**Background**

We supply spraying aircraft to a large farm-machinery manufacturer, which sells them under its own name and reopens the price every year. Its customers are contractors who treat small, steep or wet fields that a tractor cannot enter. They need a folding multi-rotor spraying drone that one person can carry to the field on a pickup. It is a middle-priced working machine.

**Goals**

- Carry 16 L (16 kg) of spray.
- Deliver at least 4 L/min over a swath of at least 4 m.
- Fly 0.17 h on one battery while the tank empties.
- Come down under control, tank full, if one rotor stops.
- Hold its height over the crop and notice obstacles in dust and darkness.
- Fold and unfold without tools.
- Let one person in gloves change tank and battery without tools.

**Constraints**

- Volume: 15,000 a year.
- Mass: 24.9 kg ready to fly with an empty tank; 42 kg at most at take-off.
- Size: within 2.8 x 2.5 m open, and 1.3 x 1.0 m and 0.9 m high folded.
- Landing: survive three times its weight, taken on one side.
- Environment: farm chemicals, dust and rain, and a daily wash with a hose.
- Interfaces: standard 110-degree flat-fan tips in bayonet caps; filling through an 80 mm funnel.
- The maker moulds plastics, casts and machines light alloys, and assembles. It cannot laminate carbon fibre. Assembly labour is short, so pieces should repeat from arm to arm.

# The design

## What the load asks of the rotors

At the 42 kg limit the craft weighs 412 N. My count of the pieces comes to about 28.8 kg without spray, so I size for 44.8 kg, which is 439 N. The cases are:

- **Hover, tank full:** 439 / 6 = 73 N a rotor.
- **One rotor stopped:** its opposite must idle too, so four rotors carry 110 N each.
- **Full thrust:** 132 N a rotor.
- **Hard landing:** 3 x 439 = 1,317 N on one side, or 660 N a leg.

## Layout

| Choice | Alternative | Why it loses |
|---|---|---|
| Six rotors, 838 mm | Four of 1.2 m | With one stopped, it cannot stay level |
| | Eight in a 2.5 m ring | Only 0.69 m each: 3.0 m² of disc against 3.3, with two more drives |
| Front side arms 116 mm above the rear ones | All on one level | Folded side tubes lie at most 26 mm apart in plan, but are 40 mm thick |
| Tank upright across the frame | Flat tank 350 mm long | Half full and pitched 15°, its liquid moves L² tan 15° / 12h = 42 mm; in the upright tank, under 2 mm |
| Tapered screw sleeve on each hinge | Latch pin alone | The hinge's 0.06 mm clearance over 50 mm becomes 0.8 mm at the motor |

Neighbouring side rotors stand 868 mm apart, which leaves 30 mm between tips. The tank's centre is 25 mm ahead of the rotors' centre, so emptying it shifts the balance by 16 x 25 / 44.8 = 9 mm, if the empty craft balances on the rotors' centre. The battery sits behind it and the electronics in front.

## Rotor drive

Each propeller sits directly on an outer-rotor motor of 75 rpm/V, or 0.127 N m per amp. I estimate 71 N at 2,400 rpm and 3.1 N m, still to be tested.

| Case | Torque needed | Available |
|---|---|---|
| Hover | 3.2 N m | 5 rated |
| One rotor stopped | 4.8 N m, 38 A | 5 rated, about 40 A |
| Full thrust | 5.8 N m, 45 A | 7 peak; 55 A for seconds |

A headed shaft passes through two 6000 bearings. A washer and screw underneath take the lift into the lower inner ring. A spacer joins the inner rings, so tightening the screw does not load the balls. The blades pivot on shoulder screws and swing together for folding.

## Arms that fold and stay stiff

The arm is a 40 x 1 mm tube in 7075-T6. At the cross bolt the lever is 544 mm: 132 N x 0.544 m = 72 N m, over 994 mm³ at the drilled section, gives 72 MPa even if the knuckle's spigot inside carries nothing. 7075-T6 yields near 500; fatigue at the hole is still to be worked out.

At a side arm's hinge the moment is 132 x 0.654 = 86 N m. A knuckle turns in a C-shaped root on two stub pins. Its flats, 35.94 mm apart in a 36 mm gap, take the moment before the pins do. On the nose and tail arms the pins lie level, so the lift's 132 x 0.362 = 48 N m presses the knuckle's collar on the root's end instead. The sleeve's 2° cone then closes the root's cheeks on those flats. Locking takes ten turns by hand. The stub pins leave 25.6 mm between them, so the wires cross the hinge's centre. Folding is manual: rear arms first, front arms over them, each into a clip with rubber buffers. Nose and tail hang down.

## Frame and legs

Two shells with 2.8 mm walls are bonded into a closed box. At the foot of the ramps between the levels, the three front rotors give 396 N x 0.434 m = 172 N m. Shared by two box sections of about 5,900 mm³, that is 15 MPa.

A leg is a 25 x 1 mm tube leaning 13.4°. At its upper socket's mouth, 660 N x 91 mm = 60 N m, or 138 MPa over 435 mm³, without counting the crossbar. But the skid's pads stand 127 mm beyond the leg's foot. If the skid's middle span took none of that moment, the leg would bear 660 N x 200 mm = 132 N m, or 303 MPa, and 6061-T6 yields near 275.

## Spray line

Liquid runs from a self-closing tank valve through an electromagnetic meter and a manifold to four diaphragm pumps of 1.2 L/min. Each pump feeds one side arm's pair of nozzles, so a boom can be shut alone. The tips hang about 380 mm below the blades, in the downwash.

## Seeing in dust

A radar turns in a drum under the tank. Coils pass power across the joint, so no cable twists. Its bought motor is rated 0.05 N m and drives it directly.

## Pieces and processes

At this volume tooling pays for nearly every shape. Tubes and bars are sawn and drilled.

| Pieces | Material | Process and what it asks |
|---|---|---|
| Frame shells, blades, clamps, arches, clips, gear tees | PA6-GF30 | Injection moulding; draft, even walls |
| Hood, nose cover, pods, masts, radar cover; lamp lenses | ASA; PC | Injection moulding |
| Tank; cap and socket | HDPE; PP | Blow moulding, round edges; injection moulding |
| Battery case, lid | PC-ABS V0 | Injection moulding |
| Battery latch | Acetal | Injection moulding |
| Motor bases, bells, propeller hubs, leg sockets, electronics lid, radar castings | A380 | Die casting; 0.5 mm stock where the motor castings are turned |
| Arm roots | 6061-T6 | Extrusion, then milling; constant section |
| Knuckles, sleeves | 6061-T6 | Turned from tube; knuckles then milled |
| Motor mounts, heat sinks, radar bracket and bridge | 6063-T6 | Extrusion |
| Arm tubes, skids | 7075-T6 | Sawn stock |
| Legs, crossbars, posts, rails | 6061-T6 | Sawn stock |
| Brackets, blade straps; cell links | 5052-H32; copper | Blanked; brackets bent |
| Motor shafts; manifold | Stainless 303; 316 | Turned and ground; sawn tube |
| Gaskets, bungs, skid pads; thermal pads | EPDM; silicone | Die-cut or compression-moulded |
| Circuit boards | FR4 | Placed and reflowed |

Stators and magnet rings, the radar's motor, bearings, pumps, meter, valve, nozzles, cells, camera, connectors and screws are bought.

## Wires and hoses

Fourteen cells give 51.8 V and 17.5 Ah. Loaded hover takes 4.9 kW at the shafts, 94 A before losses; I reckon on 105 A, through three 60 A fuses side by side. Each arm has two AWG12 leads and a signal cable inside its tube, plugged into a controller in the pod. The pack's fuses alone would let 180 A into a shorted arm, so each arm's feed has a 50 A fuse on the power board. It passes the 47 A drawn at full thrust; at 50 A a lead sheds 13 W a metre, which its silicone, good for 200 °C, can stand. Hoses stay outside, beside or under the hinges, where a leak cannot reach the electronics bay.

## Assembly and service

Motors and hinges are built first. The hinges and wiring go into the lower shell and the upper shell is bonded on. Arms follow, each drawn over its harness, then pumps, nose, landing gear, covers, battery and tank. Propellers go on last. An arm can be changed with the frame shut, once the tube's bond to the knuckle is broken, but a damaged root costs a frame.

## Check against the brief

- **16 L, 16 kg:** missed for now. The rotors can lift it by estimate, but the take-off limit leaves only 13 kg. The tank's volume is to be measured.
- **Flow:** to be tested. The pumps are rated for 4 x 1.2 = 4.8 L/min, but must draw it all through the meter's 5 mm bore.
- **Swath:** to be tested.
- **0.17 h:** to be tested. The pack holds 906 Wh, and 0.17 h at a mean 4.6 kW uses 782. A steady hover with a full tank at 105 A would flatten it in 0.167 h.
- **Mass:** missed. About 28.8 kg against 24.9, and 44.8 against 42 at take-off. Filled nylon and aluminium are the price of having no carbon laminate. Until weight comes out, the tank must be part-filled, to about 13 L; weighing the finished craft must set the mark. 3.9 kg must go, plus whatever the changes asked for below add, first from the frame shells, hinges and solid skids, with their load sums redone; what they cannot give is a question for the buyer.
- **One rotor stopped:** missed for a side rotor. Four rotors give 528 N against 439, but the two side rotors still running lean 4° and 6° the same way round and turn the craft with about 18 N m, so it comes down spinning. The rotors' leans, and if need be their turning directions, must be worked out anew, so that the craft balances and still steers with any one stopped. Some rotors will then carry more than 110 N, so the drive must be sized again too, and folding clearance may suffer. With nose or tail stopped the rest balance; to be tested.
- **Height and obstacles:** to be tested. The radar's one antenna stands upright and looks outward; whether its beam reaches the crop below must be worked out first, or a downward one added.
- **Open size:** met, 2.51 x 2.21 m.
- **Folded size:** met, about 1.0 x 0.85 m and 0.78 m high.
- **Folding without tools:** met, though six sleeves mean sixty turns.
- **Loading by one person:** to be tested. Without the battery's 5.5 kg of cells about 23 kg remain, in a bulky shape.
- **Tank and battery change:** no tools needed; in gloves, to be tested. A finger about 24 mm thick in a 3 mm glove takes 24 + 2 x 3 = 30 mm. Gaps of 24 mm under the tank's handle and 22 under the battery's grip would jam it, so both stand 50 mm clear.
- **Hard landing:** not shown. How leg and skid share the pads' overhang must be worked out, and the pads moved in or the legs thickened if need be; then the whole gear is to be tested.
- **Washing and chemicals:** to be tested. Solvents in some sprays swell EPDM and crack PC-ABS, so seals and battery case may need other materials.
- **Tips and funnel:** met; the filler is 95 mm inside.
- **Volume:** the processes suit 15,000 a year, none needs carbon laminate, and hinges, motors and pods repeat on all six arms.
- **Cost:** not costed; pieces, tooling and assembly hours must be priced before release.

Three more weak spots remain open. Only its own weight holds the tank down, so a hard bounce can lift it off its seat. It needs a latch that gloved hands can work; where that can grip the blown tank, clear of the folded arms and the filler, has to be worked out. The model that follows has neither this latch nor the other changes asked for here, and all of them hold up its release. There is no wired stop, only the radio command and the battery's switch. A receiver of its own must open that switch without the flight controller, guarded against false trips. The radar drum hangs 52 mm above the ground, so stubble can touch it; longer legs must lift it clear, and their sums allow for the length.

design.py (build123d, millimetres) builds the pieces and their assembly, and ends with product, the parts list, where each made piece names the folder of its shop programs. Its other words: bodies: what moves as one, the first standing still; joins: how the copies of a body hold; joints: a tree, each at 0 in the pose drawn; stops: copies that meet at the end of a range; order: each copy with the way it comes from, and how far; show: about six seconds of the product at work; limbs: a latch, tab or flap that bends as part of its piece; carries: the load of its use; yearly: how many are made in a year; spec: the ratings, loads, sizes and flows of such a product; drives: what moves each axis; tools: tool points with their payload; balances: it walks, flies, swims or balances; harnesses: wires and cables with their ends, holds and runs, cut to length. Part 1 of 5:

FILE: design.py
"""Folding six-rotor crop sprayer with a 16 L tank. The nose points to -y, the filler cap lies on +x."""

from collections import defaultdict
from functools import cache
from math import asin, atan2, copysign, cos, degrees, hypot, pi, radians, sin, tan

from build123d import *


# Outlines are corners (x, y, radius), counter-clockwise; turned profiles are (radius, height).
def both(half):
    """An outline from its half on +x."""
    return [*half, *((-c[0], *c[1:]) for c in reversed(half))]


def both_y(half):
    """An outline from its half on +y."""
    return [*half, *((c[0], -c[1], *c[2:]) for c in reversed(half))]


def oblong(length, width, radius=0, x=0, y=0):
    return [(x + i * length / 2, y + j * width / 2, radius) for i, j in ((1, -1), (1, 1), (-1, 1), (-1, -1))]


def four(x, y):
    return [(x, y), (-x, y), (-x, -y), (x, -y)]


def pair(x, y):
    return [(x, y), (-x, y)]


def around(radius, count, start=0):
    return [(radius * cos(a), radius * sin(a)) for a in (radians(start + k * 360 / count) for k in range(count))]


CUT = Mode.SUBTRACT
DRAFT, PIN_DRAFT, CAST_DRAFT = 1.5, 0.6, 3
COVER_WALL = 2
GASKET_THICK, GASKET_FITTED = 1, 0.85
CLEAR = {2.2: 2.5, 2.5: 2.9, 2.9: 3.3, 3: 3.4, 3.5: 4, 4: 4.5, 4.2: 4.5, 5: 5.5, 6: 6.6}  # clearance holes by screw size
PILOT = {2.2: 1.75, 2.9: 2.3, 3.5: 2.8, 4.2: 3.3}  # pilot holes of thread-forming screws
PITCH = {2.5: 0.45, 3: 0.5, 4: 0.7, 5: 0.8, 6: 1, 12: 1.75}

# Arms. An arm's frame has its origin where the motor's axis meets the tube's, x outward and z up the shaft.
SIDE_X, SIDE_Y, END_Y = 835, 434, 687
SIDE_REACH, END_REACH = 654, 362  # hinge pin to motor
FRONT_SWEEP, REAR_SWEEP, DIHEDRAL, POD_TWIST = 17, 24, 1.5, 4
FRONT_TOP, REAR_TOP, NOSE_TOP, TAIL_TOP = 668, 552, 645, 590  # tops of the bells
FRONT_FOLD, REAR_FOLD, NOSE_FOLD, TAIL_FOLD = 107, 117, 92, 96
ARMS = {  # hand: 1 folds toward the arm's -y, -1 toward its +y, 0 downward; spin: 1 is counter-clockwise from above
    "nose": dict(top=(0, -END_Y, NOSE_TOP), heading=-90, rise=2, roll=0, hand=0, fold=NOSE_FOLD, spin=1, blades=90),
    "front right": dict(top=(SIDE_X, -SIDE_Y, FRONT_TOP), heading=-FRONT_SWEEP, rise=DIHEDRAL, roll=4, hand=-1, fold=FRONT_FOLD, spin=-1, blades=20),
    "rear right": dict(top=(SIDE_X, SIDE_Y, REAR_TOP), heading=REAR_SWEEP, rise=DIHEDRAL, roll=6, hand=1, fold=REAR_FOLD, spin=1, blades=-40),
    "tail": dict(top=(0, END_Y, TAIL_TOP), heading=90, rise=6, roll=0, hand=0, fold=TAIL_FOLD, spin=-1, blades=80),
    "rear left": dict(top=(-SIDE_X, SIDE_Y, REAR_TOP), heading=180 - REAR_SWEEP, rise=DIHEDRAL, roll=6, hand=-1, fold=REAR_FOLD, spin=1, blades=-62),
    "front left": dict(top=(-SIDE_X, -SIDE_Y, FRONT_TOP), heading=180 + FRONT_SWEEP, rise=DIHEDRAL, roll=4, hand=1, fold=FRONT_FOLD, spin=-1, blades=-40),
}
TUBES = {1: "Side tube A", -1: "Side tube B", 0: "End tube"}
TUBE_D, TUBE_WALL, TUBE_SHORT = 40, 1, 24

# Hinge, from the pin along the arm
ROOT_D, ROOT_BORE, ROOT_GAP, ROOT_BACK, ROOT_END = 46, 40.4, 36, -88, 42
ROOT_NOSE_D, LOCK_TAPER = 45.4, 2  # the sleeve's mouth closes the root's cheeks on the knuckle like a collet
CHEEK_STOCK, CHEEK_START, CHEEK_DEPTH, CHEEK_CORNER = 0.2, -28, 22, 7  # the cheeks are milled where the knuckle's flats bear
ROOT_LIP, ROOT_RELIEF = -12, 16  # where the open side ends; angle at which that side of the end is cut back
BUNG_THICK, BUNG_HOLE, BUNG_OFFSET, BUNG_SQUEEZE = 6, 9, 11.5, 0.3
ROOT_BUNG = oblong(22, 30, 4, x=BUNG_OFFSET)
ROOT_BOLTS, END_ROOT_BOLTS, ROOT_BOLT_HOLE = (-45, -78), (-36, -68), 7.2  # the lips, not the bolts, set a root's roll
PIN_D, PIN_LENGTH, BUSH_D, BUSH_LENGTH = 8, 10, 10, 4
KNUCKLE_D, KNUCKLE_FLATS, KNUCKLE_BORE, KNUCKLE_TAIL = 38, ROOT_GAP - 0.06, 26, -8.5  # the flats take the lift's moment before the pins can
LOCK_THREAD, LOCK_PITCH, COLLAR_END = 45, 2, 66
SPIGOT_D, SPIGOT_BORE, SPIGOT_END = 37.8, 34, 118
WINDOW_WIDTH, WINDOW_END = 24, 32  # the wires' way out of the folded knuckle
SLEEVE_D, SLEEVE_START, SLEEVE_END, SLEEVE_TRAVEL = 52, 24, 86, 20
SLEEVE_BORE, SLEEVE_NECK, SLEEVE_TIP_D, SLEEVE_THREAD_END = 45.5, 40.4, 46, 61
SLEEVE_SHOULDER = COLLAR_END + 0.5  # clear of the collar, so that the sleeve tightens on the root's end
TUBE_BOLT = SLEEVE_END + SLEEVE_TRAVEL + 3.8
LEAD_IN = 0.8

# Motor mount and speed controller, in the arm's frame
MOUNT_BACK, MOUNT_NOSE, MOUNT_MITRE, MOUNT_TOP, MOUNT_FOOT, MOUNT_BORE = -56, -4, 45, 30, -26, 40.2
MOUNT_D, MOUNT_FLANGE = 45, 26.5
MOUNT_WEB = both([(7, MOUNT_FOOT, 1), (7, 0), (4.5, 0), (4.5, MOUNT_FLANGE, 2), (31, MOUNT_FLANGE, 1), (31, MOUNT_TOP, 1)])
MOUNT_BOLTS, MOTOR_SCREWS = (-50, -39), four(16, 26.5)
SINK_WIDTH, SINK_SHELF, SINK_TOP, SINK_ROOT, SINK_TIP = 42, -30.5, -39, -42, -48
SINK_GAPS, SINK_GAP = (-30.5, -24.5, -18.5, 3, 9, 15, 21), 4
SINK_BACK, SINK_NOSE = -33, 27
SINK_PLAN = oblong(SINK_NOSE - SINK_BACK, SINK_WIDTH, 0.5, x=(SINK_NOSE + SINK_BACK) / 2)
ESC_OUTLINE, ESC_Z, ESC_LAND = both_y([(36, 17, 2), (32, 24.5, 3), (-29, 24.5, 3)]), -36, (3, 15)
ESC_SCREWS, PAD_THICK, AERIAL_X = [(11, 17), (11, -17)], 0.5, -8
AERIAL_D, AERIAL_LENGTH, AERIAL_STUD = 9, 98, 28

# Motor and pod
POD_D, POD_RIM, BELL_D, BELL_TOP, BELL_FOOT = 130, 22, 107, 73, 40
BASE_FLOOR, TOWER_D, TOWER_TOP = 32.5, 32, 63
BASE_DISH = [(18, MOUNT_TOP), (58.6, MOUNT_TOP, 1), (62.3, 25.2, 1), (62.5, POD_RIM), (POD_D / 2, POD_RIM), (64.8, 26, 2), (56, 38, 1), (53.6, 38, 1), (53, BASE_FLOOR, 1), (18, BASE_FLOOR)]
BASE_EAVE = oblong(22, 70, 4, x=-57)
BASE_VENTS, BASE_VENT = 12, 12  # notches in the rim under the bell let air in and water out
POD_SCREWS, POD_SEAT, COIL_LEADS, LEAD_PITCH, LEAD_SLEEVE, LEAD_SLOT = around(58.5, 4, 45), 31, 33, 6, 5, (8, 22, 3)
BEARING_BORE, BEARING_D, BEARING_WIDTH, BEARING_SPLIT, BEARING_Z = 10, 26, 8, 15.1, (36, 55)  # 6000-2RS
TOWER_SHOULDER, BEARING_FLOAT = 22, 0.2  # the upper bearing stands on the spacer, clear of the shoulder, so that no clamping force crosses the balls
STATOR_D, STATOR_Z, STATOR_STACK, STATOR_SLOTS, MAGNET_POLES = 100, 46, 15, 24, 28
YOKE_BORE, YOKE_TOP, BELL_WALL, BELL_SPIGOT, BELL_HUB = 104, 65, 2, 2, 14
SHAFT_HEAD, SHAFT_HEAD_D, SHAFT_TAP = 2, 14, 12
CAST_STOCK = 0.5
KEEL_FOOT, KEEL_NOSE, KEEL_CHIN = -45, 63, 36
KEEL_TOP = both_y([(KEEL_NOSE, 16, 4), (50, 35, 8), (-68, 35, 5)])
KEEL_BOTTOM = both_y([(KEEL_CHIN, 19, 4), (32, 27, 6), (-66, 27, 5)])
POD_DISH = [(0, -8), (27, -8), (64, 14, 5), (POD_D / 2, POD_RIM), (0, POD_RIM)]
POD_DISH_ROOM = [(0, -6), (26.4, -6), (62.1, 15.2, 3), (POD_D / 2 - COVER_WALL, POD_RIM), (0, POD_RIM)]
LENS_SIZE, LENS_Z, LAMP_WINDOW = (24, 42), -22, (17, 30)
NOTCH_D, COLLAR_X, COLLAR_HOLE, POD_GASKET_WIDTH = 46, -68.6, (0, GASKET_FITTED, TUBE_D - 1), 10
SINK_SEAL, SEAL_THICK, SEAL_SQUEEZE = both_y([(33.5, 18, 2), (30.5, 25, 3), (-37, 25, 2)]), 4, 0.5  # gasket, collar and sink seal shut the pod

# Propeller, from the top of the bell
PROP_D, PROP_PITCH, PIVOT_X, PIVOT_D = 838, 229, 36, 8
HUB_SIZE, HUB_THICK, HUB_POST, HUB_SCREWS, HUB_EAR = (104, 32, 15), 7, (36, 28, 5), four(10, 22), 3
WASHER_D, WASHER_THICK, ROOT_THICK, ROOT_WIDTH, STRAP_THICK = 26, 1, 7.2, 30, 3
STRAP_Z = HUB_THICK + ROOT_THICK + 2 * WASHER_THICK
BLADE_LAND, BLADE_CONING = 0.8, 1.2  # blunt edges and a thick tip let the mould fill
BLADE = [  # from the pivot, leading edge, trailing edge, thickness, share of the full pitch
    (17, 13, -13, 4.5, 0), (30, 14, -15, 4.5, 0.05), (46, 17, -23, 4.5, 0.3), (66, 22, -36, 4.5, 0.68), (90, 26, -45, 4.5, 1), (120, 27, -48, 4.5, 1), (160, 27, -47, 4.3, 1),
    (205, 26, -43, 4, 1), (250, 24, -39, 3.6, 1), (295, 21, -34, 3.1, 1), (335, 16, -29, 2.6, 1), (365, 10, -24, 2.1, 1), (PROP_D / 2 - PIVOT_X, -2, -19, 1.6, 1)]
CAMBER = 0.06  # of the chord: a rotor lifts its 71 N of the loaded hover at 2,400 rpm and 3.1 N m, and 135 N at full speed
AEROFOIL = [(0, 0, 0), (0.08, 0.36, 0.58), (0.3, 0.94, 1), (0.65, 0.83, 0.68), (1, 0, 0)]  # shares of chord, camber and thickness
AEROFOIL_KNOTS = [0, 0.22, 0.5, 0.78, 1]

# Spray boom, from the post's axis
POST_X, POST_D, POST_WALL, POST_TOP, POST_PEG = -99, 30, 1, -21, -39
CLAMP_BACK, CLAMP_FRONT, CLAMP_WALL, CLAMP_FOOT, CLAMP_SEAT, CLAMP_SLIT = -27, 30, 2.5, -46, 8, 1
CLAMP_RIDGE, RIDGE_HALF = [(-93, 11, 5), (CLAMP_FRONT - 1, 11, 5), (CLAMP_FRONT - 1, 36, 5), (-92, 36, 7)], 16
RIDGE_SCREWS, CLAMP_SCREWS = [(20, 26), (-30, 26), (-58, 26)], pair(21.5, -26)
ARCH_Z, ARCH_WIDTH, ARCH_HUB_D, ARCH_HUB_TOP, ARCH_FLOOR, ARCH_BOLT = -235, 20, 36, 43, 12, 27
NOZZLES, INNER_LIFT, ARCH_END_TOP, ARCH_END_FOOT = (91, -183), 6, 2, -22  # the lift sets both nozzles level under the rising arm
ARCH_UNDERSIDE = [(-200, ARCH_END_FOOT + INNER_LIFT), (-170, ARCH_END_FOOT + INNER_LIFT), (-22, 2), (22, 2), (78, ARCH_END_FOOT), (108, ARCH_END_FOOT)]
ARCH_SIDE = [*ARCH_UNDERSIDE, (108, ARCH_END_TOP), (78, ARCH_END_TOP, 4), (12, 36), (-12, 36), (-170, ARCH_END_TOP + INNER_LIFT, 4), (-200, ARCH_END_TOP + INNER_LIFT)]
NOZZLE_SEATS = [(NOZZLES[0], 0, 0), (NOZZLES[1], 0, INNER_LIFT)]
HOSE_D, BRANCH_D, TEE_Y, TEE_Z, TEE_ARM, NOZZLE_TOP = 10, 8, 26, 43, 20, 10
ELBOW_RISE, ELBOW_REACH, ELBOW_ANGLE = 7, 12, 45
HOSE_CLIPS, CLIP_OFFSET = (-492, -236), 28

FRONT_Z, REAR_Z, FRAME_HALF, BELLY, FRAME_WALL, FRAME_EDGE = 578, 481, 28, 47, 2.8, 6
BEAM_IN, BEAM_OUT, RAMP_TOP, RAMP_FOOT, RAMP_BEND, RAMP_SIZE = 134, 180, -165, -84, 26, (38, 24)
NOSE_Y, TAIL_Y = -313.6, 318.1
FRONT_DECK = both([(31, NOSE_Y, 8), (40, -294, 10), (213, -279.5, 9), (227.5, -232, 9), (BEAM_OUT, -217.5, 4), (BEAM_OUT, RAMP_TOP - 1, 8), (130, RAMP_TOP - 1, 2), (130, -95, 12)])
REAR_DECK = both([(BEAM_IN, 43, 10), (BEAM_IN, RAMP_FOOT + 1, 8), (BEAM_OUT, RAMP_FOOT + 1, 8), (BEAM_OUT, 126.5, 6), (215, 142, 8), (194.5, 188, 8), (166, 176, 14), (120, 226, 30), (34, 262, 20), (31, TAIL_Y, 8)])
FRONT_BELLY = both([(112, FRONT_Z - BELLY, 100), (240, FRONT_Z - FRAME_HALF + 1), (240, FRONT_Z + 9)])  # x and z
REAR_BELLY = [(-120, REAR_Z - FRAME_HALF), (104, REAR_Z - FRAME_HALF, 4), (118, REAR_Z - BELLY, 9), (190, REAR_Z - BELLY, 100), (340, REAR_Z - 32), (340, REAR_Z + 9), (-120, REAR_Z + 9)]  # y and z
BATTERY_Y, BAY_SIZE = 115, (220, 106)
BATTERY_BAY = oblong(*BAY_SIZE, 10, y=BATTERY_Y)
DECK_TOP, DECK_FOOT, BEAM_TOP, BEAM_FOOT = FRONT_Z + FRAME_HALF, FRONT_Z - BELLY, REAR_Z + FRAME_HALF, REAR_Z - FRAME_HALF
BOSS_D, RIB = 10.5, 2
DRAINS, DRAIN_D, TIE_MOUNTS = pair(146, -66), 6, pair(157, 76)
RAIL_BOLTS, PUMP_BOLTS, NOSE_BOLTS = four(168, 55), pair(108, -144), pair(70, -210)
DECK_DRAINS = [(45, -250, DECK_FOOT), (-45, -250, DECK_FOOT), (0, 178, REAR_Z - BELLY)]  # outside the sealed avionics bay the frame drains
BULKHEAD, BAY_VENT, VENT_HOLE = ROOT_BACK - BUNG_THICK - 1.5, (60, -110), 6  # the bay's wall stands behind each front root
RAMP_X, RAMP_BUNG = (BEAM_IN + BEAM_OUT) / 2, both([(15.4, -21.3, 3.2), (16.3, 0), (15.4, 21.3, 3.2)])
RAMP_WAYS = {1: {"tail": (-7, -8, BUNG_HOLE), "rear right": (7, -8, BUNG_HOLE)}, -1: {"rear left": (-7, -9, BUNG_HOLE), "pack": (4, 4, 14.5)}}  # holes in the ramps' bungs
DECK_HOLES, GROMMET_HOLE = pair(98, -182), 12  # for the cables of the spray board and the radar
AVIONICS_Y, HATCH, LID_SIZE, LID_HEIGHT, LID_SCREWS = -152, (176, 72, 8), (198, 94, 10), 18, [*four(48, 42), *four(94, 22)]  # the power board comes out by the hatch
POWER_SIZE, POWER_Z, POWER_SCREWS = (172, 96), 542, four(81, 28)
FLIGHT_SIZE, FLIGHT_POSTS, DAMPER_HEIGHT = (84, 58), four(38, 25), 46
SOCKET_X, SOCKET_SIZE, SOCKET_EARS, SOCKET_Z = -132, (22, 48, 3), 30, REAR_Z - 2

# Hood, from the deck's top
HOOD_Y = -180
HOOD = [(both([(48, -92, 10), (122, -22, 14), (122, 80, 10)]), 0), (both([(37, -52, 10), (105, -6, 14), (105, 78, 10)]), 31), (both([(28, -24, 8), (68, 6, 10), (68, 74, 8)]), 42)]
HOOD_SCREWS = [*pair(115, 4), *pair(115, 62)]
MAST_FOOT_D, MAST_FOOT, MAST_D, MAST_TIP_D, MAST_TOP = 50, 24, 40, 25, 90
MAST_LEAD, MAST_SLOT, MAST_TWIST, HELIX_LENGTH, COMPASS_SIZE = 19, (9, 4.6, 2.2), 20, 44, (14, 11, 1)

# Nose: x across, y up and z forward from the front of the nose plate
NOSE_AT = (0, -224, 475)
NOSE_RIM = both([(62, -59, 12), (97, -51, 10), (106, -26, 20), (112, 51, 4), (20, 50.5)])
NOSE_CHEEK = both([(61, -58, 12), (95, -50, 10), (104, -26, 20), (108, 49.5, 4), (20, 43)])
NOSE_FACE = both([(44, -56, 10), (64, -52, 6), (68, -26, 20), (68, 38, 4), (20, 37)])
NOSE_CHEEK_Z, NOSE_DEPTH, COVER_SCREWS = 28, 60, [*pair(90, -38), *pair(98, 40)]
CAMERA_Y, CAMERA_BEZEL, CAMERA_BODY, CAMERA_SCREWS = -40, (62, 44, 8), (28, 20, 2), [*pair(22, 7), *pair(19.5, -7)]
SPOT_AT, SPOT_SIZE, SPOT_TILT = (49, -25), (27, 11, 2), 10
NOSE_SLIT = oblong(120, 5, 2, y=31)  # it is blind
BRACKET_THICK, BRACKET_BEND = 2, 2
NOSE_PLATE, NOSE_FLANGE = both(NOSE_RIM[:4]), (172, 23)
SPRAY_SIZE, SPRAY_Y, SPRAY_POSTS = (156, 52), -4, four(73, 21)
NOSE_ROOM = both([(58, -53, 8), (83, -47, 4), (83, 46, 3)])  # plate, gasket and cover are the spray board's sealed case
NOSE_LEADS, NOSE_LEADS_Y = {"spray": 66, "pump 1": 44, "pump 2": 22, "meter": 0, "pump 3": -22, "pump 4": -44}, 36

# Pumps
PUMPS_X, PUMP_Y, MANIFOLD_Z, MANIFOLD_D, MANIFOLD_HALF = (104, 35, -35, -104), -160, 376, 10, 126
PUMP_BACK, PUMP_TOP, PUMP_SCREWS, PUMP_OUTLET = 30, 88, (36, 70), (0, -40, 24)
PUMP_PLATE, PUMP_PLATE_FOOT, PUMP_FLANGE, PUMP_WINDOWS = 236, 402, 26, [oblong(width, 50, 8, x=x, y=486) for x, width in ((71, 76), (0, 42), (-71, 76))]
METER_INLET, METER_PORT, PUMP_PORT = (0, 56, -4), 6.5, 5
PUMP_SEAL, PUMP_SEALS, PUMP_GLAND = (MANIFOLD_D, 1.5), pair(22, 0), (12.4, 2.1)  # an O-ring on either side of each pump's port

# Tank: x and height above the floor; it is parted across its depth
TANK_Y, TANK_HALF, TANK_WALL, TANK_EDGE, TANK_FLOOR = -25, 65, 2.4, 11, 238
TANK = [(129, TANK_FLOOR, 15), (129, BEAM_TOP, 2), (162, BEAM_TOP, 15), (183, 612, 30), (183, 707, 30), (-166, 707, 20), (-183, 688, 20), (-183, 612, 30), (-162, BEAM_TOP, 15), (-129, BEAM_TOP, 2), (-129, TANK_FLOOR, 15)]
HANDLE, HANDLE_HALF = [(-168, 668, 10), (-124, 668, 10), (-84, 757, 3), (38, 757, 3), (50, 672, 10), (84, 672, 10), (55, 783, 12), (-93, 783, 14), (-168, 690, 12)], 17
TANK_FEET, TANK_FOOT, TANK_PANELS, TANK_PANEL = 92, (34, 60, 9), [*pair(136, 305), *pair(136, 392)], (24, 62, 5)
TANK_CHANNEL, CHANNEL_FLOOR, TANK_BLEND = oblong(104, 320, 30, y=350), 40, 3
TANK_BEAD, BEAD_DEPTH = oblong(200, 16, 7, x=-45, y=672), 2.5
CAP_AT, CAP_TILT, CAP_D, CAP_HEIGHT, CAP_BAND, CAP_WALL, CAP_SEAL = (165, 748), 31, 116, 33, 12, 3, 2
NECK_THREAD, NECK_PITCH, CAP_BORE = 100, 4, 101.4
OUTLET_THREAD, OUTLET_PITCH, OUTLET_FOOT, OUTLET_BORE = 36, 3, 222, 25
CUP_NOSE, CUP_THREAD = 27, 8  # M8 for the suction hose's fitting
VALVE_STEM, CUP_D, CUP_TOP, CUP_OUTLET, CUP_SCREWS = 24, 30, 28, 9, pair(22, 0)
VALVE_FOOT, VALVE_BORE, VALVE_LIFT, VALVE_TOP, POPPET_THICK, CUP_PIN = 15, 12, 5, OUTLET_FOOT + 47, 3, 5  # the socket's pin holds the poppet open

# Landing gear
LEG_D, LEG_WALL, LEG_FOOT, LEG_TOP = 25, 1, (253, 153, 19), (177, 85, BEAM_FOOT - 6)
LEG_SOCKET_D, LEG_SOCKET_LENGTH, LEG_SEAT, LEG_BOLT, SOCKET_FLOOR = 31, 46, 11, 32, 3.5
SOCKET_BOSS_D, SOCKET_THREAD = 11, 10  # tapped M6 square to the sole
BAR_D, BAR_WALL, BAR_Z, BAR_SHORT, BAR_BOLT = 18, 1, 195, 17, 33
TEE_HALF, TEE_REACH, TEE_WALL, TEE_LUG = 18, 43, 3, 20.5
SKID, PAD_Y, PAD_SIZE = (22, 590, 10), 280, (40, 28, 60)
RAIL, RAIL_SPAN = (32, 6), (-130, 101)
SPACER_D, SPACER_BORE, SPACER_LENGTH = 6, 4.2, 17  # keeps the bolts from crushing the crossbars
BUFFER_X, BUFFER_HOLE, JAW_STEP = 9.5, 3, 2  # rubber buffers in the clips' jaws hold the folded arms
LOW_CLIP_BORE, HIGH_CLIP_BORE = TUBE_D + 0.8, TUBE_D + 0.1
LOW_CLIP_Y, HIGH_CLIP_Y, CLIP_WIDTH, CLIP_WALL = -122, 106, 16, 4
LOW_CLIP_SCREWS, HIGH_CLIP_SCREWS = (169, 185), (157, 167)
KEEL_BAR, KEEL_BAR_HALF, KEEL_BAR_BOLT = (60, 14, 2), 138, 18

RADAR_Z, RADAR_D, RADAR_FLANGE, RADAR_POSTS, RADAR_EARS = 160, 148, 3.5, four(18, 52), around(76.5, 4, 45)
DRUM_D, DRUM_FOOT_D, DRUM_DEPTH, DRUM_EDGE, DRUM_WALL = 143, 138, 108, 16, 2.4
RADAR_SEAL, CHAMBER_D, CHAMBER_DEPTH, CHAMBER_SCREWS = (139, 2), 124, 14, around(58, 4, 20)
RADAR_BOARD_D, RADAR_BOARD_Z, RADAR_BOARD_SCREWS, RADAR_SOCKET = 104, -5, around(45, 3, 0), (-42, 0)
PANEL_THREAD, PANEL_PITCH, PANEL_SEAL = 10, 0.75, (10.5, 1.5)  # the M8 socket's panel mounting
HOUSING_D, HOUSING_FOOT, HOUSING_WALL, SCAN_LEAD = 62, -42, 2, (24, 0)
SCAN_D, SCAN_FOOT, SCAN_SHAFT, SCAN_SCREWS = 38, -61, 8, around(13, 3, 90)
COIL_D, COIL_THICK, COIL_GAP_Z = 34, 6, -29
BRIDGE_HALF, BRIDGE_WIDTH, BRIDGE_WALL, BRIDGE_SPAN, BRIDGE_SCREWS = 37, 44, 3, (-76, -50), pair(15, -55)
LINK_SIZE, LINK_Z, LINK_SCREWS = (60, 40), -69, [(20, 15), (-20, -15)]
PANEL_SIZE, PANEL_Z, PANEL_SCREWS, PANEL_SEAT = (64, 78, 4), -59, four(27.5, 34.5), 7.5
HEADER_SIZE, HEADER_Z = (16, 2), -80
BOARD = 1.6

# Battery
CASE_SIZE, CASE_DEPTH, CASE_FLANGE, CASE_SCREWS = (218, 104, 9), 168, (300, 104, 10), four(142, 44)
PACK_LID, GRIP_SPAN = 38, 120
CELLS, CELL_SIZE, CELL_PITCH, TAB_Y = 14, (14.2, 88, 160), 14.4, 24
PACK_BOARD, PACK_BOARD_Z, PACK_BOARD_SCREWS = (288, 76), 10, four(116, 32)
GUIDE_PLAY, GUIDE_LENGTH, GUIDES = 0.15, 70, (80, 28)  # ribs on the case centre it in the bay, so that the plug takes no side load
LINK, LINK_THICK = (22, 18, 2), 1  # copper strips between the cells' tabs
SWITCH_X, SWITCH_PAD, SWITCH_PAD_THICK, SWITCH_HEIGHT = -105.25, (26, 56, 1), 1.5, 2.3
SWITCH_TOP = PACK_BOARD_Z + BOARD + SWITCH_HEIGHT
PACK_SINK_WIDTH, PACK_SINK_FOOT, PACK_FINS, PACK_FIN, LID_ROOF = 40, SWITCH_TOP + 0.85 * SWITCH_PAD_THICK, (18, 10.8, 3.6), (2, 9), 2.4
LUG, LUG_TOP = oblong(34, 13, 2, y=CASE_FLANGE[1] / 2 - 2), 32

# Battery latch: x aft from the pack's back, y up from the deck
LATCH_Y, LATCH_WIDTH, LATCH_SCREWS = BATTERY_Y + CASE_FLANGE[1] / 2, 30, pair(9, 14)
LATCH_FACE, LATCH_LEAF, LATCH_TIP, LATCH_RAMP, LATCH_ROOT, LATCH_OPEN = 4.9, 2.2, 0.6, 30, 7, 10

# Standard parts: a head's width, height and key; a nut's flats, height and height over its insert
SCREW_HEADS = {"ISO7380": {3: (5.7, 1.65, 2), 4: (7.6, 2.2, 2.5), 5: (9.5, 2.75, 3), 6: (10.5, 3.3, 4)},
               "ISO4762": {2.5: (4.5, 2.5, 2), 3: (5.5, 3, 2.5), 4: (7, 4, 3), 5: (8.5, 5, 4)},
               "TAPPING": {2.2: (4.2, 1.8, 1.5), 2.9: (5.5, 2.4, 2), 3.5: (6.6, 2.9, 2.5), 4.2: (8, 3.5, 3)}}
NUTS = {3: (5.5, 2.4, 0), 4: (7, 3.2, 5), 5: (8, 4.7, 6.2), 10: (16, 5, 0), 12: (18, 6, 0)}
P_CLIP, SUNK_HEAD, LARGE_WASHER = 17, 13.44, (15, 5.3, 1.2)

# Plugs, pin by pin
ARM_PINS, COMPASS_PINS = ("GND", "PWM", "TELEMETRY"), ("+3V3", "SCL", "SDA", "GND")
FLIGHT_PINS = ("GND", "+12V", "CANH", "CANL", "VIDEO_P", "VIDEO_N", "PACK_DATA", "VSENSE", "TELEMETRY", *(f"PWM{k + 1}" for k in range(len(ARMS))))
SPRAY_PINS = ("VSPRAY", "CANH", "VIDEO_P", "GND", "CANL", "VIDEO_N")
RADAR_PINS = ("+12V", "CANH", "GND", "CANL")
PUMP_PINS, METER_PINS, CAMERA_PINS, LAMP_PINS = ("VPUMP", "GND", "SPEED", "TACHO"), ("+12V", "GND", "FLOW"), ("+12V", "GND", "VIDEO_P", "VIDEO_N"), ("+12V", "LAMPS")
SCAN_PINS = ("+12V", "GND", "SPEED", "INDEX")
CUTTING_LIST = {  # free lengths, run by run, by the end of the harness's name
    "nose arm": (465, 63, 46, 103, 52), "front right arm": (765, 63, 46, 95, 90, 49, 160), "front left arm": (765, 63, 46, 95, 90, 49, 160),
    "rear right arm": (790, 115, 190, 63, 46, 155, 150), "rear left arm": (795, 115, 190, 63, 46, 170, 170), "tail arm": (495, 79, 160, 120, 190, 63, 46, 140, 140),
    "motor": (68,), "pack leads": (110, 215, 140), "flight link": (70,), "mast 1": (240,), "mast 2": (240,), "compass": (235,), "button": (120,), "spray": (90, 70, 57),
    "pump 1": (44, 105), "pump 2": (44, 85), "pump 3": (44, 85), "pump 4": (44, 105), "meter": (42, 140), "camera": (110,), "spotlight 1": (115,), "spotlight 2": (115,),
    "radar": (100, 245, 115, 120, 160), "turning coil": (40,),
    "suction hose": (215,), "front right hose": (380, 255, 260), "front left hose": (380, 255, 260), "hose": (270, 114, 330, 259, 245), "outer nozzle": (75,), "inner nozzle": (163,)}


# ---------------------------------------------------------------- features
def outline(corners, inset=0):
    """The face inside rounded corners, with every side moved in by inset."""
    points, bends = [Vector(c[0], c[1]) for c in corners], []
    for k, corner in enumerate(corners):
        come, go = (points[k] - points[k - 1]).normalized(), (points[(k + 1) % len(points)] - points[k]).normalized()
        tip = points[k] + Vector(-come.Y - go.Y, come.X + go.X) * (inset / (1 + come.dot(go)))
        radius = corner[2] if len(corner) > 2 else 0
        radius = radius and max(radius - (inset if come.cross(go).Z > 0 else -inset), 0.4)
        reach = radius * tan(radians(come.get_angle(go)) / 2)
        bends.append((tip - come * reach, come, tip + go * reach))
    edges = []
    for (start, way, end), (following, _, _) in zip(bends, bends[1:] + bends[:1]):
        if (end - start).length > 1e-6:
            edges.append(Edge.make_tangent_arc(start, way, end))
        edges.append(Edge.make_line(end, following))
    return Face(Wire(edges))


def skin(sections):
    """A solid ruled through (corners, height, inset)."""
    return Solid.make_loft([Pos(0, 0, z) * outline(corners, inset).outer_wire() for corners, z, inset in sections], ruled=True)


def block(corners, z0, z1, edge=0, inset=0, draft=DRAFT):
    """An outline drawn from z0 to z1, narrowing by the draft, with its far edge rounded."""
    if draft:
        solid = skin([(corners, z0, inset), (corners, z1, inset + abs(z1 - z0) * tan(radians(draft)))])
    else:
        solid = Solid.extrude(Pos(0, 0, z0) * outline(corners, inset), (0, 0, z1 - z0))
    return solid.fillet(edge, solid.edges().group_by(Axis.Z)[-1 if z1 > z0 else 0]) if edge else solid


def slab(corners, z0, z1, edge=0):
    return block(corners, z0, z1, edge, draft=0)


def cushion(corners, half, edge=0, inset=0):
    """An outline drawn to both sides of a parting at z = 0."""
    return block(corners, 0, half, edge, inset).fuse(block(corners, 0, -half, edge, inset))


def turned(profile, inset=0):
    """A profile revolved about z."""
    return Solid.revolve(Plane.XZ * outline(profile, inset), 360, Axis.Z)


def peg(d, z0, z1, draft=PIN_DRAFT):
    """A boss or core pin, d across at z0 and narrowing toward z1."""
    return turned([(0, z0), (d / 2, z0), (d / 2 - abs(z1 - z0) * tan(radians(draft)), z1), (0, z1)])


def rod(d, z0, z1):
    return peg(d, z0, z1, 0)


def ring(d, bore, z0, z1):
    return turned([(bore / 2, z0), (d / 2, z0), (d / 2, z1), (bore / 2, z1)])


def blind_thread(d, depth):
    """A tapped hole from z = 0 downward, with the drilled run-out under it."""
    core, end = (d - PITCH[d]) / 2, -depth - 3 * PITCH[d]
    return turned([(0, 0), (0, end - 0.6 * core), (core, end), (core, -depth), (d / 2, -depth), (d / 2, 0)])


def along_x(solid):
    return Plane.YZ * solid


def along_y(solid):
    return Plane.ZX * solid


def upright(solid):
    """What was drawn in x and y, stood up in x and z; its depth then runs toward -y."""
    return Plane.XZ * solid


def point(frame, *at):
    return tuple((frame * Pos(*at)).position)


def way(frame, *along):
    return tuple((frame * Pos(*along)).position - frame.position)


# ---------------------------------------------------------------- arms
def reach(arm):
    return SIDE_REACH if arm["hand"] else END_REACH


def arm_frame(arm):
    return Pos(*arm["top"]) * Rot(0, 0, arm["heading"]) * Rot(0, -arm["rise"], 0) * Rot(arm["hand"] * arm["roll"], 0, 0) * Pos(0, 0, -BELL_TOP)


def hinge_frame(arm):
    """At the pin: x along the arm, z along the pin, and -y the way it folds."""
    return arm_frame(arm) * Pos(-reach(arm), 0, 0) * Rot({1: -POD_TWIST, -1: 180 + POD_TWIST, 0: 90}[arm["hand"]], 0, 0)


def seat_frame(arm):
    """At the pin: x along the arm and z up the root's bolts."""
    return arm_frame(arm) * Pos(-reach(arm), 0, 0) * Rot(-arm["hand"] * POD_TWIST, 0, 0)


def root_section():
    with BuildSketch() as section:
        Circle(ROOT_BORE / 2)
        Rectangle(ROOT_D, ROOT_GAP - 2 * CHEEK_STOCK, mode=Mode.INTERSECT)
        Rectangle(ROOT_D, ROOT_GAP - 2 * CHEEK_STOCK, align=(Align.MAX, Align.CENTER))
    with BuildSketch() as channel:
        Circle(ROOT_D / 2)
        add(section.sketch, mode=CUT)
        with Locations((ROOT_LIP, 0)):
            Rectangle(ROOT_D, ROOT_D, align=(Align.MAX, Align.CENTER), mode=CUT)
    return channel.sketch.face()


@cache
def make_tube_bung():
    """Keeps spray out of the pod, and grips the harness. A knife cut from the hole to the rim lets it on and off"""
    r, hole = TUBE_D / 2 - TUBE_WALL + BUNG_SQUEEZE / 2, BUNG_HOLE / 2
    with BuildPart() as bung:
        add(turned([(0, 0), (r - 0.8, 0), (r, 0.8), (r, BUNG_THICK), (TUBE_D / 2, BUNG_THICK), (TUBE_D / 2, BUNG_THICK + 1.5), (0, BUNG_THICK + 1.5)]))
        with Locations((BUNG_OFFSET, 0)):
            Hole(hole)
        with Locations((-6, 0)):
            add(peg(20, BUNG_THICK + 1.5, 2, DRAFT), mode=CUT)
    return bung.part


def make_root_bung():
    """Bonded over a notch in the bulkhead; it is threaded on the harness before the plugs."""
    with BuildPart() as bung:
        add(slab(ROOT_BUNG, 0, BUNG_THICK))
        with Locations((BUNG_OFFSET, 0)):
            Hole(BUNG_HOLE / 2)
    return bung.part


def lock_cone(d):
    """The point of the lock's cone that is d across."""
    return d / 2, SLEEVE_START + (ROOT_D - d) / 2 / tan(radians(LOCK_TAPER))


def make_arm_root():
    with BuildPart() as root:
        extrude(Plane.YZ.offset(ROOT_BACK) * root_section(), ROOT_END - ROOT_BACK, dir=(1, 0, 0))
        add(along_x(turned([lock_cone(ROOT_D + 0.2), (ROOT_D, ROOT_END), (ROOT_NOSE_D / 2, ROOT_END), lock_cone(ROOT_NOSE_D)])), mode=CUT)
        add(upright(slab(both_y([(ROOT_END + 1, ROOT_GAP / 2), (CHEEK_START, ROOT_GAP / 2, CHEEK_CORNER)]), -ROOT_LIP - CHEEK_DEPTH, -ROOT_LIP)), mode=CUT)
        with Locations(Pos(ROOT_END, 0) * Rot(0, 0, -ROOT_RELIEF)):
            Box(ROOT_D, ROOT_D, ROOT_D + 2, align=(Align.MIN, Align.CENTER, Align.CENTER), mode=CUT)
        Hole(PIN_D / 2)
        with Locations(*[(x, 0) for x in ROOT_BOLTS]):
            Hole(ROOT_BOLT_HOLE / 2)
        with Locations(*[Pos(x, 0) * Rot(90, 0, 0) for x in END_ROOT_BOLTS]):
            Hole(CLEAR[6] / 2)
    return root.part


def knuckle_outside():
    r, collar, spigot = KNUCKLE_D / 2, LOCK_THREAD / 2, SPIGOT_D / 2
    return [(r - 1.4, KNUCKLE_TAIL), (r, KNUCKLE_TAIL + 2.4), (r, ROOT_END), (collar - LEAD_IN, ROOT_END), (collar, ROOT_END + LEAD_IN),
            (collar, COLLAR_END - LEAD_IN), (collar - LEAD_IN, COLLAR_END), (spigot, COLLAR_END), (spigot, SPIGOT_END - LEAD_IN), (spigot - LEAD_IN, SPIGOT_END)]


def knuckle_inside():
    return [(SPIGOT_BORE / 2, SPIGOT_END), (SPIGOT_BORE / 2, ROOT_END + 8), (KNUCKLE_BORE / 2, ROOT_END), (KNUCKLE_BORE / 2, KNUCKLE_TAIL + 2), (KNUCKLE_BORE / 2 + 2, KNUCKLE_TAIL)]


@cache
def make_knuckle():
    with BuildPart() as knuckle:
        add(along_x(turned(knuckle_outside() + knuckle_inside())))
        with BuildSketch(Plane.XZ):
            SlotOverall(2 * WINDOW_END, WINDOW_WIDTH)
        extrude(amount=KNUCKLE_D, mode=CUT)
        add([slab(oblong(2 * ROOT_END, KNUCKLE_D), side * KNUCKLE_FLATS / 2, side * KNUCKLE_D) for side in (1, -1)], mode=CUT)
        Hole(BUSH_D / 2)
        with Locations((TUBE_BOLT, 0)):
            Hole(CLEAR[4] / 2)
    return knuckle.part


def sleeve_outside():
    r = SLEEVE_D / 2
    return [(r - LEAD_IN, SLEEVE_START), (r, SLEEVE_START + LEAD_IN), (r, COLLAR_END), (SLEEVE_TIP_D / 2, SLEEVE_END - LEAD_IN), (SLEEVE_TIP_D / 2 - LEAD_IN, SLEEVE_END)]


def sleeve_mouth():
    return [(ROOT_D / 2 + LEAD_IN, SLEEVE_START), lock_cone(ROOT_D - 0.06), lock_cone(SLEEVE_BORE)]


def make_lock_sleeve():
    bore, thread, neck = SLEEVE_BORE / 2, LOCK_THREAD / 2, SLEEVE_NECK / 2
    with BuildPart() as sleeve:
        add(along_x(turned([*sleeve_outside(), (neck, SLEEVE_END), (neck, SLEEVE_SHOULDER), (bore, SLEEVE_SHOULDER), (bore, SLEEVE_THREAD_END), (thread, SLEEVE_THREAD_END),
                            (thread, ROOT_END), (bore, ROOT_END), *sleeve_mouth()[::-1]])))
    return sleeve.part


def tube_holes(length, hand):
    """Each cross hole's place and its turn about the tube."""
    return [(TUBE_BOLT - length, -hand * POD_TWIST if hand else 90), *((x, 0) for x in MOUNT_BOLTS)]


def arm_tube(length, hand):
    with BuildPart() as tube:
        add(along_x(ring(TUBE_D, TUBE_D - 2 * TUBE_WALL, COLLAR_END - length, -TUBE_SHORT)))
        with Locations(*[Pos(x, 0) * Rot(turn, 0, 0) for x, turn in tube_holes(length, hand)]):
            Hole(CLEAR[4] / 2)
    return tube.part


def make_side_tube_a():
    return arm_tube(SIDE_REACH, 1)


def make_side_tube_b():
    return arm_tube(SIDE_REACH, -1)


def make_end_tube():
    return arm_tube(END_REACH, 0)


def mount_section():
    with BuildSketch() as section:
        Circle(MOUNT_D / 2)
        add(outline(MOUNT_WEB))
        Circle(MOUNT_BORE / 2, mode=CUT)
    return section.sketch.face()


def make_motor_mount():
    with BuildPart() as mount:
        extrude(Plane.YZ * mount_section(), MOUNT_BACK, both=True)
        split(bisect_by=Plane((MOUNT_NOSE, 0, 0), z_dir=(-1, 0, tan(radians(MOUNT_MITRE)))))
        with Locations(*MOTOR_SCREWS):
            Hole(CLEAR[4] / 2)
        with Locations(*[(x, 0) for x in MOUNT_BOLTS]):
            add(rod(CLEAR[4], MOUNT_FOOT, 0), mode=CUT)
            add(rod(4, 0, MOUNT_TOP), mode=CUT)
    return mount.part


def sink_section():
    land, riser, nose = ESC_Z - PAD_THICK, SINK_BACK, SINK_NOSE
    fins = [c for x in SINK_GAPS for c in ((x, SINK_TIP, 0.5), (x + 0.3, SINK_ROOT, 1), (x + SINK_GAP - 0.3, SINK_ROOT, 1), (x + SINK_GAP, SINK_TIP, 0.5))]
    return [(MOUNT_BACK + 1.5, MOUNT_FOOT, 0.5), (MOUNT_BACK + 1.5, SINK_SHELF, 0.5), (riser, SINK_SHELF, 1), (riser, SINK_TIP, 0.5), *fins, (nose, SINK_TIP, 0.5), (nose, SINK_TOP, 0.5),
            (ESC_LAND[1], SINK_TOP, 0.5), (ESC_LAND[1], land, 0.5), (ESC_LAND[0], land, 0.5), (ESC_LAND[0], SINK_TOP, 0.5),
            (-26, SINK_TOP, 0.5), (-26, ESC_Z, 0.5), (-30, ESC_Z, 0.5), (-30, MOUNT_FOOT, 0.5)]


def make_heat_sink():
    with BuildPart() as sink:
        add(upright(slab(sink_section(), -SINK_WIDTH / 2, SINK_WIDTH / 2)))
        with Locations(*[(x, 0) for x in MOUNT_BOLTS]):
            Hole(CLEAR[4] / 2)
        with Locations(*ESC_SCREWS):
            Hole(3 / 2)
        with Locations((AERIAL_X, 0)):
            Hole(6 / 2)
    return sink.part


def make_thermal_pad():
    with BuildPart() as pad:
        add(slab(oblong(ESC_LAND[1] - ESC_LAND[0], 43, 1, x=sum(ESC_LAND) / 2), 0, PAD_THICK))
        with Locations(*ESC_SCREWS):
            Hole(CLEAR[3] / 2)
    return pad.part


def make_motor_base(machined=True):
    seat, shoulder, low, high = BEARING_D / 2, TOWER_SHOULDER / 2, BEARING_Z[0], BEARING_Z[1] - BEARING_FLOAT
    foot = [(19, MOUNT_TOP), (19, BASE_FLOOR), (17.9, BASE_FLOOR, 0.8), (17.5, STATOR_Z)]
    with BuildPart() as base:
        add(turned(BASE_DISH))
        add(block(BASE_EAVE, POD_RIM, BASE_FLOOR + 0.5, 1.5, draft=CAST_DRAFT))
        add(turned([(0, POD_RIM), *BASE_DISH[3:0:-1], (0, MOUNT_TOP)]), mode=CUT)
        add(block(oblong(40, 65, 2, x=-45.5), POD_RIM, MOUNT_TOP, draft=CAST_DRAFT), mode=CUT)
        if machined:
            add(turned([*foot, (TOWER_D / 2, STATOR_Z), (TOWER_D / 2, TOWER_TOP - 0.5), (TOWER_D / 2 - 0.5, TOWER_TOP), (seat + 0.5, TOWER_TOP), (seat, TOWER_TOP - 0.5), (seat, high),
                        (shoulder, high), (shoulder, low + BEARING_WIDTH), (seat, low + BEARING_WIDTH), (seat, MOUNT_TOP + 0.5), (seat + 0.5, MOUNT_TOP)]))
        else:
            s = CAST_STOCK
            add(turned([*foot[:3], (17.5, STATOR_Z + s), (TOWER_D / 2 + s + 0.3, STATOR_Z + s), (TOWER_D / 2 + 0.3, TOWER_TOP + s), (seat - 0.3, TOWER_TOP + s), (seat - s - 0.3, high + s), (shoulder - 0.3, high + s),
                        (shoulder - 0.8, low + BEARING_WIDTH - s), (seat - s - 0.4, low + BEARING_WIDTH - s), (seat - 0.3, MOUNT_TOP)]))
        with Locations(*MOTOR_SCREWS):
            add(peg(8.5, BASE_FLOOR, BASE_FLOOR + 4.5, CAST_DRAFT))
            add(rod(4, MOUNT_TOP, BELL_FOOT) if machined else peg(3.1, MOUNT_TOP, BASE_FLOOR + 4.5, 2), mode=CUT)
        with Locations(*POD_SCREWS):
            add(peg(8.6, POD_RIM, POD_SEAT, -CAST_DRAFT) & Solid.make_box(20, 20, POD_SEAT, Plane((-10, -10, 0))))
        add(turned([(POD_D / 2, POD_RIM), (80, POD_RIM), (80, 38), (56, 38), (64.8, 26, 2)]) - block(BASE_EAVE, POD_RIM, BASE_FLOOR + 0.5, 1.5, draft=CAST_DRAFT), mode=CUT)
        with Locations(*POD_SCREWS):
            add(peg(6.4, POD_SEAT, BELL_FOOT, -CAST_DRAFT), mode=CUT)
            add(peg(CLEAR[2.9], POD_SEAT, POD_RIM, -2), mode=CUT)
        add(block(oblong(*LEAD_SLOT, x=COIL_LEADS), MOUNT_TOP, BASE_FLOOR, draft=CAST_DRAFT), mode=CUT)
        with PolarLocations(60, BASE_VENTS):
            add(block(oblong(20, BASE_VENT), BASE_FLOOR, BELL_FOOT, draft=-CAST_DRAFT), mode=CUT)
    return base.part


def make_lead_grommet():
    """Seals the three phase leads into the motor base."""
    with BuildPart() as grommet:
        add(block(oblong(*LEAD_SLOT), BASE_FLOOR, MOUNT_TOP, inset=-0.2))
        add(block(oblong(*LEAD_SLOT), BASE_FLOOR, BASE_FLOOR + 2, inset=-2))
        with GridLocations(0, LEAD_PITCH, 1, 3):
            add(rod(LEAD_SLEEVE - BUNG_SQUEEZE, MOUNT_TOP, BELL_FOOT), mode=CUT)
    return grommet.part


def make_motor_bell(machined=True):
    r, under, s = BELL_D / 2, BELL_TOP - BELL_WALL, 0 if machined else CAST_STOCK
    spigot, foot = YOKE_BORE / 2 - 0.02, YOKE_TOP - BELL_SPIGOT - s
    with BuildPart() as bell:
        add(turned([(0, foot), (BELL_HUB / 2, foot), (BELL_HUB / 2 + 1.2, under, 1), (r - 4.2, under, 1), (r - 3.6, foot), (spigot + s, foot), (spigot + s, YOKE_TOP - s),
                    (r, YOKE_TOP - s), (r - 0.25, BELL_TOP, 1.5), (0, BELL_TOP)]))
        with PolarLocations(0, 6, 30):
            add(block(oblong(44, 2.2, x=28.5), under, under - 3, draft=CAST_DRAFT))
        with Locations(*HUB_SCREWS):
            add(peg(7, under, under - 3.5, CAST_DRAFT))
            if machined:
                Hole(3 / 2)
        add(rod(BEARING_BORE - 0.03, foot, BELL_TOP) if machined else peg(BEARING_BORE - 0.7, BELL_TOP, foot, 2), mode=CUT)
    return bell.part


def shaft_outside():
    r, head, foot = BEARING_BORE / 2, SHAFT_HEAD_D / 2, BEARING_Z[0] + 0.5
    return [(r - 0.5, foot), (r, foot + 0.5), (r, BELL_TOP), (head, BELL_TOP), (head, BELL_TOP + SHAFT_HEAD)]


def make_motor_shaft():
    outside = shaft_outside()
    with BuildPart() as shaft:
        add(turned([(0, outside[0][1]), *outside, (0, outside[-1][1])]))
        with Locations(Pos(0, 0, outside[0][1]) * Rot(180, 0, 0)):
            add(blind_thread(5, SHAFT_TAP), mode=CUT)
    return shaft.part


def make_stator():
    """Laminations with 24 wound teeth on a spoked carrier."""
    with BuildPart() as stator:
        with BuildSketch(Plane.XY.offset(STATOR_Z)):
            Circle(STATOR_D / 2)
            Circle(TOWER_D / 2 + 0.02, mode=CUT)
            with PolarLocations(STATOR_D / 2, STATOR_SLOTS):
                Rectangle(8, 2.5, mode=CUT)
            with PolarLocations(24, 6):
                Circle(5, mode=CUT)
        extrude(amount=STATOR_STACK)
        add(turned(oblong(16, STATOR_STACK + 9, 3, x=39, y=STATOR_Z + STATOR_STACK / 2)))
        with Locations((COIL_LEADS, 0)), GridLocations(0, LEAD_PITCH, 1, 3):
            add(rod(LEAD_SLEEVE, MOUNT_TOP, STATOR_Z))  # sleeves over the winding's ends
    return stator.part


def make_magnet_ring():
    with BuildPart() as rotor:
        add(ring(BELL_D, YOKE_BORE, BELL_FOOT, YOKE_TOP))
        with PolarLocations(STATOR_D / 2 + 1.5, MAGNET_POLES):
            add(slab(oblong(2.2, 9), STATOR_Z, STATOR_Z + STATOR_STACK))
    return rotor.part


def lens_frame():
    """On the keel's raked nose, with z out of it."""
    rake = atan2(KEEL_NOSE - KEEL_CHIN, POD_RIM - KEEL_FOOT)
    return Plane((KEEL_CHIN + (LENS_Z - KEEL_FOOT) * tan(rake), 0, LENS_Z), x_dir=(0, 1, 0), z_dir=(cos(rake), 0, -sin(rake))).location


def notch_outline(squeezed=False):
    """The pod's notch for the tube, or the collar that is squeezed into it."""
    r = (NOTCH_D + squeezed * BUNG_SQUEEZE) / 2
    return both([(r - 0.4, -r, r - 0.5), (r + 0.7, POD_RIM + 0.3)])


def tube_notch():
    return along_x(slab(notch_outline(), -72, -62))

def lamp_window():
    return along_x(block(oblong(*LAMP_WINDOW, 3, y=LENS_Z), 32, 110, draft=-1))


def keel_room():
    return skin([(KEEL_TOP, POD_RIM, COVER_WALL), (KEEL_BOTTOM, KEEL_FOOT + COVER_WALL, 1.6)])


def make_pod_shell():
    with BuildPart() as shell:
        add(skin([(KEEL_TOP, POD_RIM, 0), (KEEL_BOTTOM, KEEL_FOOT, 0)]))
        fillet(shell.edges().group_by(Axis.Z)[0], 3)
        add(turned(POD_DISH))
        add(keel_room(), mode=CUT)
        add(turned(POD_DISH_ROOM), mode=CUT)
        for x, y in POD_SCREWS:
            add(Pos(x, y) * peg(6, POD_RIM, 8, -1) & turned(POD_DISH))
        with Locations(*POD_SCREWS):
            add(peg(PILOT[2.9], POD_RIM, 14), mode=CUT)
        add(tube_notch(), mode=CUT)
        add(lamp_window(), mode=CUT)
        add(block(SINK_PLAN, KEEL_FOOT, KEEL_FOOT + COVER_WALL, inset=-0.5), mode=CUT)  # the heat sink's fins stand in the airflow
    return shell.part


def pod_rim(inset=0):
    """The outline of the joint between motor base and pod: a circle with a tail over the tube."""
    r, (tail, half, _) = POD_D / 2 - inset, KEEL_TOP[2]
    neck = asin((half - inset) / r)
    return both_y([(r, r, r - 0.1), (-r * tan(pi / 4 - neck / 2), r, r - 0.1), (-r * cos(neck), half - inset), (tail + inset, half - inset, 0 if inset else 5)])


def make_pod_gasket():
    with BuildPart() as gasket:
        add(slab(pod_rim(), 0, GASKET_THICK))
        add(slab(pod_rim(POD_GASKET_WIDTH), 0, GASKET_THICK), mode=CUT)
        with Locations(*POD_SCREWS):
            Hole(CLEAR[2.9] / 2)
    return gasket.part


def make_pod_collar():
    """Fills the pod's notch round the tube."""
    with BuildPart() as collar:
        add(slab(notch_outline(squeezed=True), 0, SEAL_THICK))
        with Locations(COLLAR_HOLE[:2]):
            Hole(COLLAR_HOLE[2] / 2)
    return collar.part


def make_sink_seal():
    with BuildPart() as seal:
        add(slab(SINK_SEAL, 0, SEAL_THICK))
        add(slab(SINK_PLAN, 0, SEAL_THICK), mode=CUT)
    return seal.part


def make_lamp_lens():
    with BuildPart() as lens:
        add(block(oblong(*LENS_SIZE, 6), 0, 3.5, 2.5, draft=5))
        add(block(oblong(*LENS_SIZE, 6), 0, 1.7, 0.8, inset=2.2, draft=5), mode=CUT)
    return lens.part


def make_rod_aerial():
    with BuildPart() as aerial:
        add(turned([(0, -AERIAL_LENGTH), (AERIAL_D / 2 - 0.8, -AERIAL_LENGTH, 2.5), (AERIAL_D / 2, -6), (6, -4), (6, 0), (3, 0), (3, 8), (1.3, 8), (1.3, AERIAL_STUD), (0, AERIAL_STUD)]))  # its rigid feed ends in a socket above the board
    return aerial.part


# ---------------------------------------------------------------- propellers
def make_blade_hub(machined=True):
    with BuildPart() as hub:
        add(block(oblong(*HUB_SIZE), 0, HUB_THICK, draft=CAST_DRAFT))
        add(block(oblong(30, 54, 5), 0, HUB_EAR, draft=CAST_DRAFT))
        add(block(oblong(*HUB_POST), HUB_THICK, STRAP_Z - 0.1, draft=2))
        add(block(oblong(*HUB_POST), STRAP_Z, HUB_EAR, 1, inset=3, draft=CAST_DRAFT), mode=CUT)
        add(peg(SHAFT_HEAD_D + 0.1, HUB_EAR, 0, -2), mode=CUT)
        with Locations(*HUB_SCREWS):
            add(peg(CLEAR[3], 0, HUB_EAR, -CAST_DRAFT), mode=CUT)
        with Locations(*pair(PIVOT_X, 0)):
            add(rod(6, 0, HUB_THICK) if machined else peg(4.6, HUB_THICK, 0, CAST_DRAFT), mode=CUT)
    return hub.part


def make_blade_strap():
    with BuildPart() as strap:
        add(slab(oblong(*HUB_SIZE), 0, STRAP_THICK))
        with Locations(*pair(PIVOT_X, 0)):
            Hole(PIVOT_D / 2 + 0.1)
    return strap.part


def mean_lines(spin):
    """At each station: the cambered line from the leading to the trailing edge, and the thickness."""
    lines = []
    for x, lead, trail, thick, share in BLADE:
        slope, lift, chord = share * PROP_PITCH / (2 * pi * (x + PIVOT_X)), max(x - BLADE[1][0], 0) * tan(radians(BLADE_CONING)), lead - trail
        lines.append(([Vector(x, spin * (lead - at * chord), lift + (lead - at * chord) * slope + arch * share * CAMBER * chord) for at, arch, _ in AEROFOIL], thick))
    return lines


def aerofoil(line, thick):
    back, face = ([middle + Vector(0, 0, side * (BLADE_LAND + full * (thick - BLADE_LAND)) / 2) for middle, (_, _, full) in zip(line, AEROFOIL)] for side in (1, -1))
    return Wire([Edge.make_spline(back, parameters=AEROFOIL_KNOTS), Edge.make_line(back[-1], face[-1]), Edge.make_spline(face, parameters=AEROFOIL_KNOTS), Edge.make_line(face[0], back[0])])


def blade(spin):
    half = ROOT_WIDTH / 2
    root = both_y([(25, half, 4), (-half, half, half - 2)])
    with BuildPart() as wing:
        add(Solid.make_loft([aerofoil(*station) for station in mean_lines(spin)]))
        add(cushion(root, ROOT_THICK / 2, 1))
        add([block(root, side * ROOT_THICK / 2, side * 2, inset=3) - peg(PIVOT_D + 7, 0, side * ROOT_THICK, DRAFT) for side in (1, -1)], mode=CUT)
        add(peg(PIVOT_D + 0.25, -ROOT_THICK / 2, ROOT_THICK / 2, -PIN_DRAFT), mode=CUT)
    return wing.part


def make_blade_ccw():
    return blade(1)


def make_blade_cw():
    return blade(-1)


def blade_swing():
    """The angle at which a blade's neck meets the corner of the hub's post."""
    length, width, r = HUB_POST
    dx, dy = length / 2 - r - PIVOT_X, width / 2 - r
    return degrees(atan2(dy, dx) - asin((ROOT_WIDTH / 2 + r - 0.1) / hypot(dx, dy)))


# ---------------------------------------------------------------- spray booms
def clamp_bores():
    return [along_x(rod(TUBE_D, -100, 40)), along_y(rod(POST_D, CLAMP_FOOT - 5, 0))]


def boom_clamp(heads):
    """Half of the clamp that hangs the post on the tube, split at z = 0. One half seats the screws' heads, the other takes their threads."""
    tube, post = TUBE_D / 2 + CLAMP_WALL, POST_D / 2 + CLAMP_WALL
    with BuildPart() as clamp:
        add(along_x(rod(2 * tube, CLAMP_BACK - 2, CLAMP_FRONT + 2)))
        add(along_y(rod(2 * post, CLAMP_FOOT - 2, 0)))
        add(block([(CLAMP_BACK, CLAMP_FOOT), (CLAMP_FRONT, CLAMP_FOOT), (CLAMP_FRONT, 30), (CLAMP_BACK, 30)], 0, 30), mode=Mode.INTERSECT)
        add(block(CLAMP_RIDGE, 0, RIDGE_HALF, 4))
        add(block(CLAMP_RIDGE, 0, RIDGE_HALF - COVER_WALL, 2, inset=COVER_WALL), mode=CUT)
        with Locations(*RIDGE_SCREWS):
            add(peg(9.4, 0, RIDGE_HALF - 1, -PIN_DRAFT))
        for x, y in CLAMP_SCREWS:
            add(block(oblong(12, 14, 3, x=x - copysign(1.5, x), y=y + 3), 0, CLAMP_SEAT))
            add(Pos(copysign(14, x), -19) * peg(13, 0, CLAMP_SEAT - COVER_WALL, DRAFT), mode=CUT)
        add(clamp_bores(), mode=CUT)
        split(bisect_by=Plane.XY.offset(CLAMP_SLIT / 2))
        with Locations((0, POST_PEG)):
            add(peg(4.8, post - 1, POST_D / 2 - 2, 1))
        with Locations(*RIDGE_SCREWS, *CLAMP_SCREWS):
            add(peg(CLEAR[2.9] + 0.2 if heads else PILOT[2.9], 0, CLAMP_SEAT), mode=CUT)
            add(peg(6, CLAMP_SEAT, tube, -PIN_DRAFT), mode=CUT)
        if not heads:
            mirror(about=Plane.XY, mode=Mode.REPLACE)
    return clamp.part


def make_boom_clamp():
    return boom_clamp(True)


def make_boom_clamp_back():
    return boom_clamp(False)
